Hello,

We sell feeding ware for small children and want to add a gyro baby bowl: a snack bowl whose food stays level while a child of eight months or more tips, turns or carries the outside. Parents are tired of cereal and fruit on the floor. It is for solid food; it need not hold back a sloshing drink. We expect to sell 200,000 a year.

It should hold at least 150 ml to the brim, measure no more than 200 mm across and 85 mm high when standing, and weigh no more than 150 g empty. Small hands must be able to carry it, by one side or both. However the outside is turned, right over included, the food should settle within 5 degrees of level, empty or with a 100 g portion, and nothing should stop the turning. It must also stand by itself on a tray sloping 15 degrees.

Children lean on things. Allow for a 50 N push down into the food space while two hands hold the bowl up.

A parent must be able to take it apart for washing by hand, without tools, and a child should not. It goes through the dishwasher at 70 °C. It has to meet EN 14372 and EU 10/2011, and no piece, loose or taken off, may fit in the 31.7 mm small-parts cylinder.

We mould, thermoform and press plastics, silicone and light metalware, and have regular toolmakers and suppliers of wire, springs, fasteners, seals and packaging.

Regards,
Product manager, children's tableware

## Design

**What has to stay level, and against what**

The food must find level by itself in any attitude, so something has to turn it back and little may hold it. Gravity does that without power; a spring would only return the food to its place in the shell, not to level. Friction sets the error: a hanging cup sticks where its righting moment equals the drag at its pivots. I assume a friction coefficient of 0.3, for plastic on plastic that is never greased.

The other loads are the 50 N push, the 15 degree slope, hot washing and a parent's hands taking it apart. The push matters most, because it passes through whatever small pivots let the cup turn.

**Two crossed axes**

A weighted base rights a bowl on a table but does nothing once a child lifts it. A cup on a single axis stays level when tipped one way and spills when tipped the other. Two axes at right angles cover both, so the cup hangs in a gimbal band, and the band hangs in an outer shell. Both axes cross at one point, the centre from which I measure everything.

For free turning, each moving piece must sweep a sphere smaller than the room around it. The cup's rim corner sweeps about 42.3 mm radius inside a band of 44.5 mm. The band sweeps 47.8 mm, and the nearest faces of the shell, at the pivot seats, lie about 1.4 mm outside it. The tightest gap is 0.5 mm, between the cup's pivot bosses and the band; 0.3 mm of end float leaves 0.2 mm there.

**A cup that is its own ballast**

A plain hemisphere of 150 ml needs an inside radius of 41.5 mm, and its brim would lie level with the pivots, with no wall above them to carry sockets. I use 40 mm inside and carry the wall 6.5 mm above the axis. The bowl part holds about 132 ml and the straight part 33 ml, together 165 ml.

The wall is 2 mm and the floor 3 mm. The extra floor lowers the centre of mass to about 19 mm below the pivots, with no separate weight for a child to find. With 4 mm pins, the empty cup sticks at sin⁻¹(0.3 × 2 / 19) = 1.8 degrees about its own axis. About the other axis the pins also carry the band, 12 g on top of the cup's 25 g, which makes it about 2.7 degrees. Filled to the brim, the centre of mass rises to about 12 mm below the pivots and the angle is about 3 degrees.

**Pins that a flexing band cannot drop**

Plain pins stay in their holes only while the band stays round, and a leaning child bends it. All four pins therefore have 6 mm heads behind lips with a 4.3 mm bore, an overlap of 0.85 mm.

The inward pins snap into blind sockets on the cup. These open downward, so the cup is pressed down over the pins. Two jaws narrow the way in to 3.4 mm and close under the pin. Food and a push into the cup load the closed roof of the socket, not the jaws.

The outward pins could snap into the shell too, but turning the bowl over would then hang everything on the jaws. Instead they enter downward-open recesses in the handle ring, and the rim of the outer bowl closes those from below.

At 50 N each outward pin takes 25 N, at most 2.9 mm from the band, end float included. That gives 73 N mm on a 4 mm section, or about 12 MPa. The band is 16 mm deep and swells from 1.8 mm at its rims to 3.3 mm at the pins, against twisting.

**Opening it for washing**

The shell must part so that the band can come out. A screw thread would do it, but needs a turning core or must be stripped off one. A bayonet needs only straight slides. Four lugs on the bowl rise through channels in the ring's skirt and turn 14 degrees onto rails, overlapping them by about 1.2 mm. The start of each rail is ramped by 0.6 mm, which draws the rim up to within 0.2 mm of its ledge.

Four ribs between the lugs click into grooves. They interfere with the skirt by about 0.45 mm, and the bowl's thin neck is their spring.

**Grips and feet**

The ring spreads into a lobed flange, 176 mm across the grips. Each opening is about 57 mm long and 23 mm wide, closed by a bar about 9 mm wide with 1 mm rounds toward the opening. The flange is a shell of about 3.3 mm, hollow underneath, so that its raised lobes do not become thick lumps. Two lobes carry shallow dimples.

The hung load acts at the pivots, 67.5 mm above the table. The flat of the rounded floor, 10 mm in radius and 59.5 mm below the pivots, would start to roll at about tan⁻¹(10 / 59.5) = 10 degrees. Four feet on a 29 mm radius put the tipping edge about 24.7 mm from the middle, which gives tan⁻¹(24.7 / 67.5) = 20 degrees.

**One material, four moulds**

All four pieces are injection moulded in food-grade polypropylene. At 200,000 a year moulds suit the shapes, and the material is light, stands 70 °C washing and takes a snap's few per cent of strain, which brittle polystyrene does not.

- **Cup:** parted at the pivots and fed under the thick floor. Blades in the cavity form the socket pockets and two side cores their jaws. The inside is drafted, and smooth but for a 0.3 mm pip behind each socket.
- **Gimbal:** two plates parted through all four pins, so the band drafts both ways and needs no slides. The gate is at the thick root of an inward pin.
- **Handle ring:** parted along the flange's edge and at the lower rounds of the grip openings, which widen upward. The pin recesses open in the line of draw, and four slides form the bayonet slots, which pass right through the skirt.
- **Outer bowl:** two plates parted through the lugs and gated on the end of one, which lies sunk in the skirt's slot. The feet are cored from inside to keep a 2 mm wall.

There are no bought parts: no screws, springs, seals or grease.

**Putting it together**

1. Trim the gates and check the pins for flash, since the gimbal's parting line runs along them.
2. Press the cup down into the gimbal until both sockets click.
3. Lift the pair into the handle ring from below, outward pins in their recesses.
4. Push in the outer bowl and twist until the ribs click.
5. Turn both axes right round and reject any that rub.

**Check against the brief**

- **Capacity, 150 ml:** met, 165 ml.
- **Size, 200 mm across and 85 mm high:** met, 176 mm and 74.5 mm.
- **Mass, 150 g:** met, about 120 g from the volumes. The 30 g left would not buy much of a weighted base.
- **Carrying by one side or both:** met in layout, with a grip on each side; the fit to small hands is to be tested.
- **Free turning:** met about both axes at the nominal sizes; the 0.2 mm left at the cup's sockets is to be checked on moulded pieces.
- **Level within 5 degrees:** missed in one attitude, and whenever the food lies even a little to one side, which pulls the cup over. A 100 g portion, its weight about 18 mm below the pivots, does so at (25 × 19 + 100 × 18) × tan 5° / 100 = 2 mm off the middle, and friction can make it less. With the grips about level and the food centred, it holds at about 3 degrees or better about each axis, or about 4 degrees with both together, and I estimate up to 4 degrees when an empty bowl hangs from one grip with the other 16 degrees from plumb below it. When the bowl hangs from one grip with the line through both grips within about 9 degrees of plumb, the cup can stay up to that far off level, because gravity hardly turns the band about an upright axis. This is the price of two axes. I ask the buyer: may the cup pass 5 degrees in these two cases?
- **Standing on 15 degrees:** met against tipping, at about 20 degrees. Sliding is to be tested: at a friction coefficient of 0.3 it starts at tan⁻¹(0.3) = 17 degrees, and sooner on a wet tray.
- **50 N push:** to be tested. The outward pins bear about 12 MPa, but the inward pins have sharp roots, where the stress has still to be worked out. I estimate 17 MPa at the cup's sockets against the 18 MPa I allow, and about 4 mm of sag in the band.
- **Apart by hand, but not by a child:** not yet met; the cup's jaws must be resized, then tested along with the bayonet. I estimate 2 N m to undo the bayonet, and 1.1 to 2.9 N m over the tolerances.
- **Dishwasher at 70 °C, EN 14372 and EU 10/2011:** to be tested on moulded pieces.
- **Small parts:** met; the smallest piece, the cup, is 84 mm across.
- **200,000 a year:** met by process, with every piece moulded and no bought parts.

Two weak spots remain. The cup's snap must let a parent pull it off, so a hard pull or a drop on the cup's underside can free it; at the tight end of the tolerances I expect its jaws to strain a little over 4%. A child can pull at the cup with the shell still closed, so the jaws must be sized to resist that and yet yield to a parent; the force has to be worked out and tested, and a firmer hold may cost more strain. And a single grip reaches my stress limit at an estimated 37 N across it: more than the 25 N that each hand bears in the push, but an adult pulling at 50 N would exceed it, so the bar must be made stronger and its stress worked out again.

I have not yet resized the jaws or strengthened the bars in the model below. I would hold back its release until these and the inward pins' roots are settled and the buyer has answered about level.

design.py (build123d, millimetres) builds the pieces and their assembly, and ends with product, the parts list, where each made piece names the folder of its shop programs. Its other words: bodies: what moves as one, the first standing still; joins: how the copies of a body hold; joints: a tree, each at 0 in the pose drawn; holds_by: the pair that keeps a setting, or hand, or load; lifted: off the floor for this move; order: each copy with the way it comes from, and how far; show: about six seconds of the product at work; stands: false if it is held, hung or bolted down; carries: the load of its use; yearly: how many are made in a year; spec: the ratings, loads, sizes and flows of such a product; turn: leaves its place by turning.

FILE: design.py
"""Gimbal bowl for toddlers: a food cup hangs level on two crossed axes inside a footed bowl with a two-grip handle ring."""

from functools import cache
from math import cos, radians, sin, sqrt, tan

from build123d import *


# Each piece has its origin where the two pivot axes cross; the gimbal turns about x, the cup about y.
WALL = 2
DRAFT = 1
SLOPE = tan(radians(DRAFT))
RIM_Z, RIM_ROUND = 7, 0.7
UPRIGHT = (Align.CENTER, Align.CENTER, Align.MIN)

# Cup
CUP_R, CUP_RIM_Z = 42, 6.5
CUP_DEPTH, CUP_FLAT_R = 42, 1.5  # below the pivots, with a small flat for the gate
CUP_FLOOR = 3  # thicker than the wall, as ballast
PIP_D, PIP_H = 4.5, 0.3  # inside the wall, behind each pivot

# Gimbal
GIMBAL_R, GIMBAL_H, GIMBAL_RIM = 44.5, 16, 1.8  # inside radius, height, thickness at the rims
GIMBAL_WALL, GIMBAL_FULL = 3.3, 0.7  # at the pins' level, and how far the bulge reaches toward the rims; against twisting

# Pivots: four headed pins on the gimbal. Each head lies in a pocket behind a lip, so that no flexing draws a pin out.
PIN_D, PIN_ROOT = 4, 0.8
HEAD_D, HEAD_ROUND, NOSE = 6, 0.3, 1  # the narrow nose takes the thrust on the axis
SEAT_D, POCKET_D = PIN_D + 0.3, HEAD_D + 0.5
END_FLOAT = 0.3  # at each tip
CUP_TIP, CUP_HEAD, CUP_DOME = 41.3, 1.2, 0.3  # inward pins: radius of the tip, length of the head and of its dome
RING_TIP, RING_HEAD, RING_DOME = 52.5, 1.5, 1  # outward pins
CUP_LIP = CUP_TIP + CUP_HEAD + END_FLOAT
RING_LIP = RING_TIP - RING_HEAD - 2 * END_FLOAT  # more play, so that held on edge the gimbal spins on its lower tip alone
SOCKET_D, SOCKET_TAPER, SOCKET_ROUND = 10.5, 15, 0.5  # the bosses of the cup's blind sockets
SOCKET_R = GIMBAL_R - 0.5  # the sphere that they stand out to
BARB, LEAD_IN = 0.45, 20  # on both jaws of a socket, which snap under the pin

# Outer bowl
LEDGE_Z = -SEAT_D / 2  # its rim closes the ring's pivot seats
STEP_Z = LEDGE_Z - 1.3  # outside the rim, where the pins' heads hook behind it
NECK_R, NECK_Z = 51.2, -10
BASE_R, BASE_Z = 10, -59.5  # flat of the floor
BELLY = [(47, -37), (43, BASE_Z)]  # guide points of the wall: radius, height
FEET = 4
FOOT_CIRCLE_R, FOOT_Z = 29, -67.5
FOOT_D, FOOT_H, FOOT_TAPER, FOOT_ROUND = 10.5, 22, 10, 1.2

# Bayonet: the bowl's lugs go up channels in the ring's skirt and turn onto rails, until its ribs click into grooves.
LUGS, TWIST = 4, 14
LUG_W, LUG_H, LUG_OUT, LUG_CHAMFER = 8, 2.4, 1.7, 0.6
LUG_Z = -5.4  # its middle, on the bowl's parting line
PLAY, RAIL_PLAY, RAMP_DROP = 0.3, 0.2, 0.6
RIB_R, RIB_OUT, GROOVE_R = 2, 0.9, 3  # the neck is the ribs' spring
RIB_ANGLE = 180 / LUGS  # midway between the lugs
SKIRT_R = NECK_R + 0.4  # inside, with room for the neck to flex
SKIRT_WALL, SKIRT_Z, SKIRT_ROUND, SKIRT_CHAMFER = 3, -10.5, 0.7, 0.4

# Handle ring
FLANGE_WALL = 3.3
DECK_Z, EDGE_Z, EDGE_ROUND = 2, -1, 0.5
COLLAR_R, COLLAR_TAPER, COLLAR_ROUND = 53.8, 10, 1.8
BORE_R, BORE_ROUND = 49, 1
THROAT_Z, BORE_TAPER = 5.8, 6  # below this the bore widens
PAD_X, PAD_W = BORE_R + 0.1, 9  # the lips of the pivot seats
# Notches between the lobes of the right half: angle from x; radii of foot, crest and edge; height of the crest.
NOTCHES = [(-56, 59, 68.5, 80.5, 3.5), (-10, 59, 74, 81, 3.5), (44, 59, 75, 81, 4.5), (90, 56, 61.5, 68.5, 3.5)]
# Head, ear, grip bar and back lobe swell between them: in crest radius, edge radius and height.
SWELLS = [(1, 7.5, 2), (1, 8, 2.5), (8, 9, 0.5), (1, 5.5, 1)]
BLEND = 0.12  # rounds the notches
DIMPLE_X, DIMPLE_Y, DIMPLE_Z = 46, -45.5, 2.2
DIMPLE_R, DIMPLE_TAPER, DIMPLE_ROUND = 9, 30, 0.6
# The right grip opening: along the bar, then back along the scallops.
OPENING = [(63, -10.5), (71.5, -9), (77.5, 0), (79, 15), (76, 29), (69, 40), (59, 46), (51.5, 46.5),
           (49, 42), (53.5, 34.5), (54.5, 28), (54, 21), (56, 13), (59.5, 5.5), (60, -2), (59.5, -7.5)]
OPENING_FLARE, OPENING_ROUND = (1.06, 1.03, 1), 1  # it widens upward, for draft

ROLL, PITCH = 22, 3.5
CENTRE = Vector(0, 0, 73)
GIMBAL_PLACE = Pos(CENTRE) * Rot(Y=-ROLL)
RING_PLACE = GIMBAL_PLACE * Rot(X=-PITCH)
BOWL_PLACE = RING_PLACE * Rot(Z=TWIST)


def cup_body(wall=0, floor=0):
    """The cup as a solid; with wall and floor, the room in it. Above the pivots the wall thins by its draft."""
    r, depth = CUP_R - wall, CUP_DEPTH - floor
    rim_r = r + CUP_RIM_Z * (SLOPE if wall else -SLOPE)
    with BuildPart() as body:
        with BuildSketch(Plane.XZ):
            with BuildLine():
                EllipticalCenterArc((CUP_FLAT_R, 0), r - CUP_FLAT_R, depth, start_angle=-90, arc_size=90)
                Polyline((r, 0), (rim_r, CUP_RIM_Z), (0, CUP_RIM_Z), (0, -depth), (CUP_FLAT_R, -depth))
            make_face()
        revolve(axis=Axis.Z)
    return body.part


def pin_section(root_x, head_x, tip_x, dome, neck_d=PIN_D, head_d=HEAD_D, nose=NOSE):
    """Half the section of a pin on x with a domed head; with larger sizes and a blunter nose, of its seat."""
    rim = (tip_x - dome if tip_x > root_x else tip_x + dome, head_d / 2)
    with BuildSketch() as half:
        with BuildLine():
            Polyline((tip_x, 0), (root_x, 0), (root_x, neck_d / 2), (head_x, neck_d / 2), (head_x, head_d / 2), rim)
            Bezier((tip_x, 0), (tip_x, nose), rim)
        make_face()
        fillet(half.vertices().sort_by_distance((head_x, head_d / 2, 0))[0], HEAD_ROUND)
    return half.face()


def seats(root_x, lip_x, floor_x, dome, neck_d, depth):
    """Two opposite seats on x for headed pins, round above the axis and open downward."""
    section = pin_section(root_x, lip_x, floor_x, dome, neck_d, POCKET_D, POCKET_D / 4)
    with BuildPart() as seat:
        revolve(section, Axis.X, 180)
        extrude(section, depth, dir=(0, 0, -1))
        mirror(about=Plane.XZ)
        mirror(about=Plane.YZ)
    return seat.part


def pockets():
    """The room for the pins' heads in the cup's sockets. It opens downward, so food and a push load only its closed roof."""
    return Rot(Z=90) * seats(SOCKET_R, CUP_LIP, CUP_TIP - END_FLOAT, CUP_DOME, PIN_D / 2, SOCKET_D)


def keyhole(reach=GIMBAL_R):
    """The way through the lip of the cup's socket on +y: bearing, barbs and lead-in."""
    throat = SEAT_D - 2 * BARB
    with BuildPart() as way:
        with BuildSketch(Plane.XZ.offset(-CUP_LIP)):
            Circle(SEAT_D / 2)
            with Locations((0, -sqrt(SEAT_D**2 - throat**2) / 2)):
                Trapezoid(throat + SOCKET_D * tan(radians(LEAD_IN)), SOCKET_D / 2, 90 - LEAD_IN, align=(Align.CENTER, Align.MAX))
        extrude(amount=CUP_LIP - reach)
    return way.part


def cup_outside():
    """The solid cup with the bosses of its two sockets."""
    with BuildPart() as body:
        with BuildSketch(Plane.XZ.offset(CUP_R - WALL / 2)):
            Circle(SOCKET_D / 2)
        extrude(amount=2 * WALL, taper=SOCKET_TAPER)
        Sphere(SOCKET_R, mode=Mode.INTERSECT)
        fillet(body.edges(Select.NEW), SOCKET_ROUND)
        mirror(about=Plane.XZ)
        add(cup_body())
    return body.part


def cup_room():
    """The room in the cup, with the pip behind each socket."""
    ball = (PIP_D**2 / 4 + PIP_H**2) / (2 * PIP_H)
    with BuildPart() as room:
        add(cup_body(WALL, CUP_FLOOR))
        with PolarLocations(CUP_R - WALL - PIP_H + ball, 2, 90):
            Sphere(ball, mode=Mode.SUBTRACT)
    return room.part


def make_cup():
    with BuildPart() as cup:
        add(cup_outside())
        add(cup_room(), mode=Mode.SUBTRACT)
        fillet(cup.edges().group_by(Axis.Z)[-1], RIM_ROUND)
        add(pockets(), mode=Mode.SUBTRACT)
        with PolarLocations(0, 2):
            add(keyhole(), mode=Mode.SUBTRACT)
    return cup.part


def make_gimbal():
    root_x = GIMBAL_R + GIMBAL_WALL / 2
    with BuildPart() as pins:
        revolve(pin_section(root_x, RING_TIP - RING_HEAD, RING_TIP, RING_DOME), Axis.X)
        revolve(pin_section(root_x, CUP_TIP + CUP_HEAD, CUP_TIP, CUP_DOME).rotate(Axis.Z, 90), Axis.Y)
    with BuildPart() as gimbal:
        with BuildSketch(Plane.XZ) as band:
            with BuildLine():
                for z in (RIM_Z, RIM_Z - GIMBAL_H):
                    rim_r = GIMBAL_R + abs(z) * SLOPE
                    Polyline((GIMBAL_R, 0), (rim_r, z), (rim_r + GIMBAL_RIM, z))
                    Bezier((GIMBAL_R + GIMBAL_WALL, 0), (GIMBAL_R + GIMBAL_WALL, GIMBAL_FULL * z), (rim_r + GIMBAL_RIM, z))
            make_face()
            fillet(band.vertices().filter_by(lambda corner: abs(corner.Y) > 1), RIM_ROUND)
        revolve(axis=Axis.Z)
        with PolarLocations(0, 2):
            add(pins.part)
        fillet(gimbal.edges(Select.NEW).filter_by(lambda edge: abs(edge.center().X) > root_x), PIN_ROOT)
    return gimbal.part


def bowl_body(inset=0):
    """The outer bowl on its feet as a solid; with an inset, the room in it and in the feet."""
    neck = [(NECK_R - abs(z - LUG_Z) * SLOPE, z) for z in (STEP_Z, LUG_Z, NECK_Z)]
    with BuildLine():
        belly = Bezier(neck[-1], *BELLY, (BASE_R, BASE_Z))
    wall = [belly @ (k / 12) + (belly % (k / 12)).cross(Vector(0, 0, inset)) for k in range(13)]
    mouth = [(wall[0].X + (LEDGE_Z - wall[0].Y) * SLOPE, LEDGE_Z)] if inset else [(RING_LIP, LEDGE_Z), (RING_LIP, STEP_Z), *neck[:2]]
    sole_r = FOOT_D / 2 - inset * tan(radians(45 - FOOT_TAPER / 2))
    with BuildPart() as body:
        with BuildSketch(Plane.XZ):
            with BuildLine():
                Spline(*wall, tangents=[belly % 0, belly % 1])
                Polyline(wall[-1], (0, BASE_Z + inset), (0, LEDGE_Z), *mouth, wall[0])
            make_face()
        revolve(axis=Axis.Z)
        with Locations((0, 0, FOOT_Z + inset)), PolarLocations(FOOT_CIRCLE_R, FEET, 45 - TWIST):
            Cone(sole_r, sole_r + FOOT_H * tan(radians(FOOT_TAPER)), FOOT_H, align=UPRIGHT)
        fillet(body.edges(Select.NEW) + body.edges().group_by(Axis.Z)[0], FOOT_ROUND)
    return body.part


def catches():
    """The bowl's bayonet lugs, with their lead-in, and the detent ribs between them."""
    with BuildPart() as lug:
        with BuildSketch(Plane.YZ.offset(NECK_R - WALL / 2)) as section:
            with Locations((0, LUG_Z)):
                Rectangle(LUG_W, LUG_H)
            chamfer(section.vertices(), LUG_CHAMFER)
        extrude(amount=WALL / 2 + LUG_OUT)
    with BuildPart() as parts:
        with PolarLocations(0, LUGS):
            add(lug.part)
        with Locations((0, 0, LUG_Z)), PolarLocations(NECK_R + RIB_OUT - RIB_R, LUGS, RIB_ANGLE):
            Cylinder(RIB_R, LUG_H)
    return parts.part


def make_outer_bowl():
    with BuildPart() as bowl:
        add(bowl_body())
        add(catches())
        add(bowl_body(WALL), mode=Mode.SUBTRACT)
    return bowl.part


def arch(angle, foot, crest, edge, top, inset):
    """A radial section through deck and lobe; with an inset, through the hollow under them."""
    foot, edge, top, deck = foot + inset / 4, edge - inset, top - inset, DECK_Z - inset
    hub, low = BORE_R + 1, EDGE_Z - 0.3 - inset / 5
    with BuildLine(Plane.XZ.rotated((0, 0, angle))) as outline:
        Polyline((edge, low), (hub, low), (hub, deck), (foot, deck))
        Bezier((foot, deck), (foot + 1.5, deck), (foot + 0.35 * (crest - foot), top), (crest, top))
        Bezier((crest, top), (crest + 0.55 * (edge - crest), top), (edge - 0.5, (top + low) / 2), (edge, low))
    return Face(Wire(outline.line.edges()))


def between(a, b, share):
    return [p + (q - p) * share for p, q in zip(a, b)]


def spans():
    """The seven lobes and the rounded notches between them, each a parabola in the section's sizes: start, corner, end."""
    notches = [(-180 - angle, *sizes) for angle, *sizes in reversed(NOTCHES)] + NOTCHES
    lobes = []
    for first, last, swell in zip(notches, notches[1:], SWELLS[:0:-1] + SWELLS):
        peak = [middle + 2 * more / (1 + BLEND) for middle, more in zip(between(first, last, 0.5), (0, 0, *swell))]
        lobes.append((between(first, peak, BLEND), peak, between(last, peak, BLEND)))
    angle, *sizes = lobes[0][0]
    starts = [lobe[0] for lobe in lobes[1:]] + [(angle + 360, *sizes)]
    return lobes + [(lobe[2], notch, start) for lobe, notch, start in zip(lobes, notches[1:], starts)]


@cache
def flange(inset=0):
    """Deck, lobes and dimples as a solid; with an inset, the hollow under them."""
    floor_r = DIMPLE_R + inset * tan(radians(45 - DIMPLE_TAPER / 2))
    with BuildPart() as body:
        for start, corner, end in spans():
            rows = [between(between(start, corner, u), between(corner, end, u), u) for u in (0, 0.25, 0.5, 0.75, 1)]
            loft([arch(*row, inset) for row in rows])
        with Locations(*[(x, DIMPLE_Y, DIMPLE_Z - inset) for x in (DIMPLE_X, -DIMPLE_X)]):
            Cone(floor_r, floor_r + RIM_Z * tan(radians(DIMPLE_TAPER)), RIM_Z, align=UPRIGHT, mode=Mode.SUBTRACT)
        split(bisect_by=Plane.XY.offset(EDGE_Z))
    return body.part


def grip_openings():
    with BuildPart() as openings:
        with BuildLine():
            outline = Spline(*OPENING, periodic=True)
        narrow = Face(Wire(outline))
        wide = scale(narrow, OPENING_FLARE, about=narrow.center(), mode=Mode.PRIVATE)
        loft([Pos(Z=EDGE_Z - 1) * narrow, Pos(Z=RIM_Z + 1) * wide])
        mirror(about=Plane.YZ)
    return openings.part


@cache
def ring_top():
    """The handle ring as it shows from above, still solid underneath."""
    with BuildPart() as top:
        add(flange())
        fillet(top.faces().filter_by(GeomType.CONE).edges().filter_by(GeomType.BSPLINE), DIMPLE_ROUND)
        fillet(top.faces().sort_by(Axis.Z)[0].outer_wire().edges(), EDGE_ROUND)
        add(grip_openings(), mode=Mode.SUBTRACT)
        fillet([edge for edge in top.edges(Select.NEW) if edge.center().Z > 0], OPENING_ROUND)
        with BuildSketch(Plane.XY.offset(EDGE_Z)):
            Circle(COLLAR_R)
        extrude(amount=RIM_Z - EDGE_Z, taper=COLLAR_TAPER)
        collar = top.faces().filter_by(GeomType.CONE).sort_by(SortBy.AREA)[-1]
        fillet(collar.edges().filter_by(GeomType.LINE, reverse=True), COLLAR_ROUND)
        with Locations((0, 0, THROAT_Z)):
            Cylinder(BORE_R, RIM_Z, align=UPRIGHT, mode=Mode.SUBTRACT)
        fillet(top.faces().sort_by(Axis.Z)[-1].inner_wires()[0].edges(), BORE_ROUND)
    return top.part


@cache
def ring_shell():
    """The same, hollowed, with the grip openings rounded underneath as well."""
    with BuildPart() as shell:
        add(ring_top())
        add(flange(FLANGE_WALL), mode=Mode.SUBTRACT)
        openings = grip_openings()
        fillet([edge for edge in shell.edges() if (edge @ 0.5).Z < DECK_Z and openings.distance_to(edge @ 0.5) < 0.01], OPENING_ROUND)
    return shell.part


def ring_skirt():
    """The skirt under the deck, still solid, with a rounded root and a broken lower edge."""
    r, root_z = SKIRT_R + SKIRT_WALL, EDGE_Z + SKIRT_ROUND / 10
    with BuildPart() as skirt:
        with BuildSketch(Plane.XZ) as half:
            Polygon((0, SKIRT_Z), (r - (root_z - SKIRT_Z) * SLOPE, SKIRT_Z), (r, root_z), (r + 1, root_z), (r + 1, 0), (0, 0), align=None)
            fillet(half.vertices().sort_by_distance((r, root_z, 0))[0], SKIRT_ROUND)
            chamfer(half.vertices().sort_by_distance((r, SKIRT_Z, 0))[0], SKIRT_CHAMFER)
        revolve(axis=Axis.Z)
    return skirt.part


def ring_bore():
    """The way through the ring, open downward: socket with its entry channels and detent grooves, ledge, pivot seats and throat."""
    socket_r = SKIRT_R + (LEDGE_Z - SKIRT_Z) * SLOPE
    ledge_r = BORE_R + (THROAT_Z - LEDGE_Z) * tan(radians(BORE_TAPER))
    channel_h = LUG_Z + LUG_H / 2 + PLAY - SKIRT_Z
    lean = channel_h * SLOPE
    with BuildPart() as bore:
        with BuildSketch(Plane.XZ):
            Polygon((0, SKIRT_Z), (socket_r + SKIRT_CHAMFER, SKIRT_Z), (socket_r, SKIRT_Z + SKIRT_CHAMFER), (SKIRT_R, LEDGE_Z),
                    (ledge_r, LEDGE_Z), (BORE_R, THROAT_Z), (0, THROAT_Z), align=None)
        revolve(axis=Axis.Z)
        with BuildSketch(Plane.XY.offset(THROAT_Z)):
            with PolarLocations(PAD_X + WALL, 2):
                Rectangle(2 * WALL, PAD_W)
        extrude(amount=LEDGE_Z - THROAT_Z, taper=DRAFT, mode=Mode.SUBTRACT)
        add(seats(GIMBAL_R, RING_LIP, RING_TIP + END_FLOAT, RING_DOME, SEAT_D, -LUG_Z))
        with BuildSketch(Plane.XY.offset(SKIRT_Z)):
            with PolarLocations(NECK_R, LUGS):
                Rectangle(2 * (LUG_OUT + PLAY + lean), LUG_W + 2 * (PLAY + lean))
            for angle in (RIB_ANGLE, RIB_ANGLE + TWIST):  # where the ribs go in, and where they lock
                with PolarLocations(NECK_R + RIB_OUT - GROOVE_R, LUGS, angle):
                    Circle(GROOVE_R + lean)
        extrude(amount=channel_h, taper=DRAFT)
    return bore.part


def lug_slots(reach=SKIRT_R + 2 * SKIRT_WALL):
    """The slots through the skirt. From the entry channel, each floor ramps up to the rail; the far end stops the lug."""
    top, rail = LUG_Z + LUG_H / 2 + PLAY, LUG_Z - LUG_H / 2 - RAIL_PLAY
    entry = LUG_W / 2 + PLAY
    seat = (NECK_R + LUG_OUT) * sin(radians(TWIST))
    half = LUG_W / 2 * cos(radians(TWIST)) + PLAY
    with BuildPart() as slot:
        with BuildSketch(Plane.YZ.offset(GIMBAL_R)):
            Polygon((-entry, top), (-entry, rail - RAMP_DROP), (entry, rail - RAMP_DROP), (seat - half, rail),
                    (seat + half, rail), (seat + half, top), align=None)
        extrude(amount=reach - GIMBAL_R)
    return [place * slot.part for place in PolarLocations(0, LUGS)]


def make_handle_ring():
    with BuildPart() as ring:
        add(ring_shell())
        add(ring_skirt())
        add(ring_bore(), mode=Mode.SUBTRACT)
        add(lug_slots(), mode=Mode.SUBTRACT)
    return ring.part


if __name__ == "__main__":
    assembly = Compound(children=[
        Pos(CENTRE) * make_cup(),  # Cup-1
        GIMBAL_PLACE * make_gimbal(),  # Gimbal-1
        RING_PLACE * make_handle_ring(),  # Handle ring-1
        BOWL_PLACE * make_outer_bowl(),  # Outer bowl-1
    ])

TEAL, ORANGE = "#0aa39c plastic", "#fb8044 plastic"
GRIP_AXIS, UP = Plane(RING_PLACE).x_dir, Plane(RING_PLACE).z_dir
product = {
    "name": "Gimbal bowl for toddlers",
    "yearly": 200000,
    "pieces": {
        "Cup": {"folder": "cup", "material": "PP", "finish": TEAL},
        "Gimbal": {"folder": "gimbal", "material": "PP", "finish": TEAL},
        "Handle ring": {"folder": "handle_ring", "material": "PP", "finish": ORANGE},
        "Outer bowl": {"folder": "outer_bowl", "material": "PP", "finish": TEAL},
    },
    "bodies": {"cup": ["Cup-1"], "gimbal": ["Gimbal-1"], "shell": ["Handle ring-1", "Outer bowl-1"]},
    "joins": [
        ["Cup-1", "Gimbal-1", "snap"],  # the sockets' jaws close under the pins, which turn freely in them
        ["Outer bowl-1", "Handle ring-1", "snap"],  # a bayonet with a detent, which an adult undoes for washing
    ],
    "joints": [  # both swing freely all round: the hand tips the shell, and gravity alone holds the cup
        {"name": "roll", "type": "hinge", "on": "cup", "moves": "gimbal", "at": CENTRE, "axis": [0, 1, 0], "holds_by": "hand", "lifted": True},
        {"name": "pitch", "type": "hinge", "on": "gimbal", "moves": "shell", "at": CENTRE, "axis": GRIP_AXIS, "holds_by": "hand", "lifted": True},
    ],
    "order": [
        {"put": ["Handle ring-1"]},
        {"group": "hung cup", "steps": [
            {"put": ["Gimbal-1"]},
            {"put": ["Cup-1"], "turn": {"at": CENTRE, "axis": [0, 1, 0], "angle": -ROLL}, "from": Plane(GIMBAL_PLACE).z_dir, "travel": 55},
        ]},
        {"put": ["@hung cup"], "from": -UP, "travel": 85},
        {"put": ["Outer bowl-1"], "turn": {"at": CENTRE, "axis": UP, "angle": -TWIST}, "from": -UP, "travel": 110},
    ],
    "show": [
        {"move": {"roll": 55}, "seconds": 0.9},
        {"move": {"roll": ROLL, "pitch": 45}, "seconds": 0.9},
        {"move": {"pitch": 360}, "seconds": 2.2},
        {"move": {"roll": 360}, "seconds": 2.2},
    ],
    "carries": [{"on": ["Cup-1"], "newtons": 2}],  # a brimful cup
    "spec": {"grams": 120, "loads": [
        {"on": "Cup-1", "newtons": 50, "way": [0, 0, -1], "at": CENTRE - (0, 0, CUP_DEPTH - CUP_FLOOR)},  # a child pushes into the cup
        {"on": "Handle ring-1", "newtons": 50, "way": UP, "at": CENTRE},  # both hands on the grips bear that push, through pins and band
    ]},
    "stands": False,
}
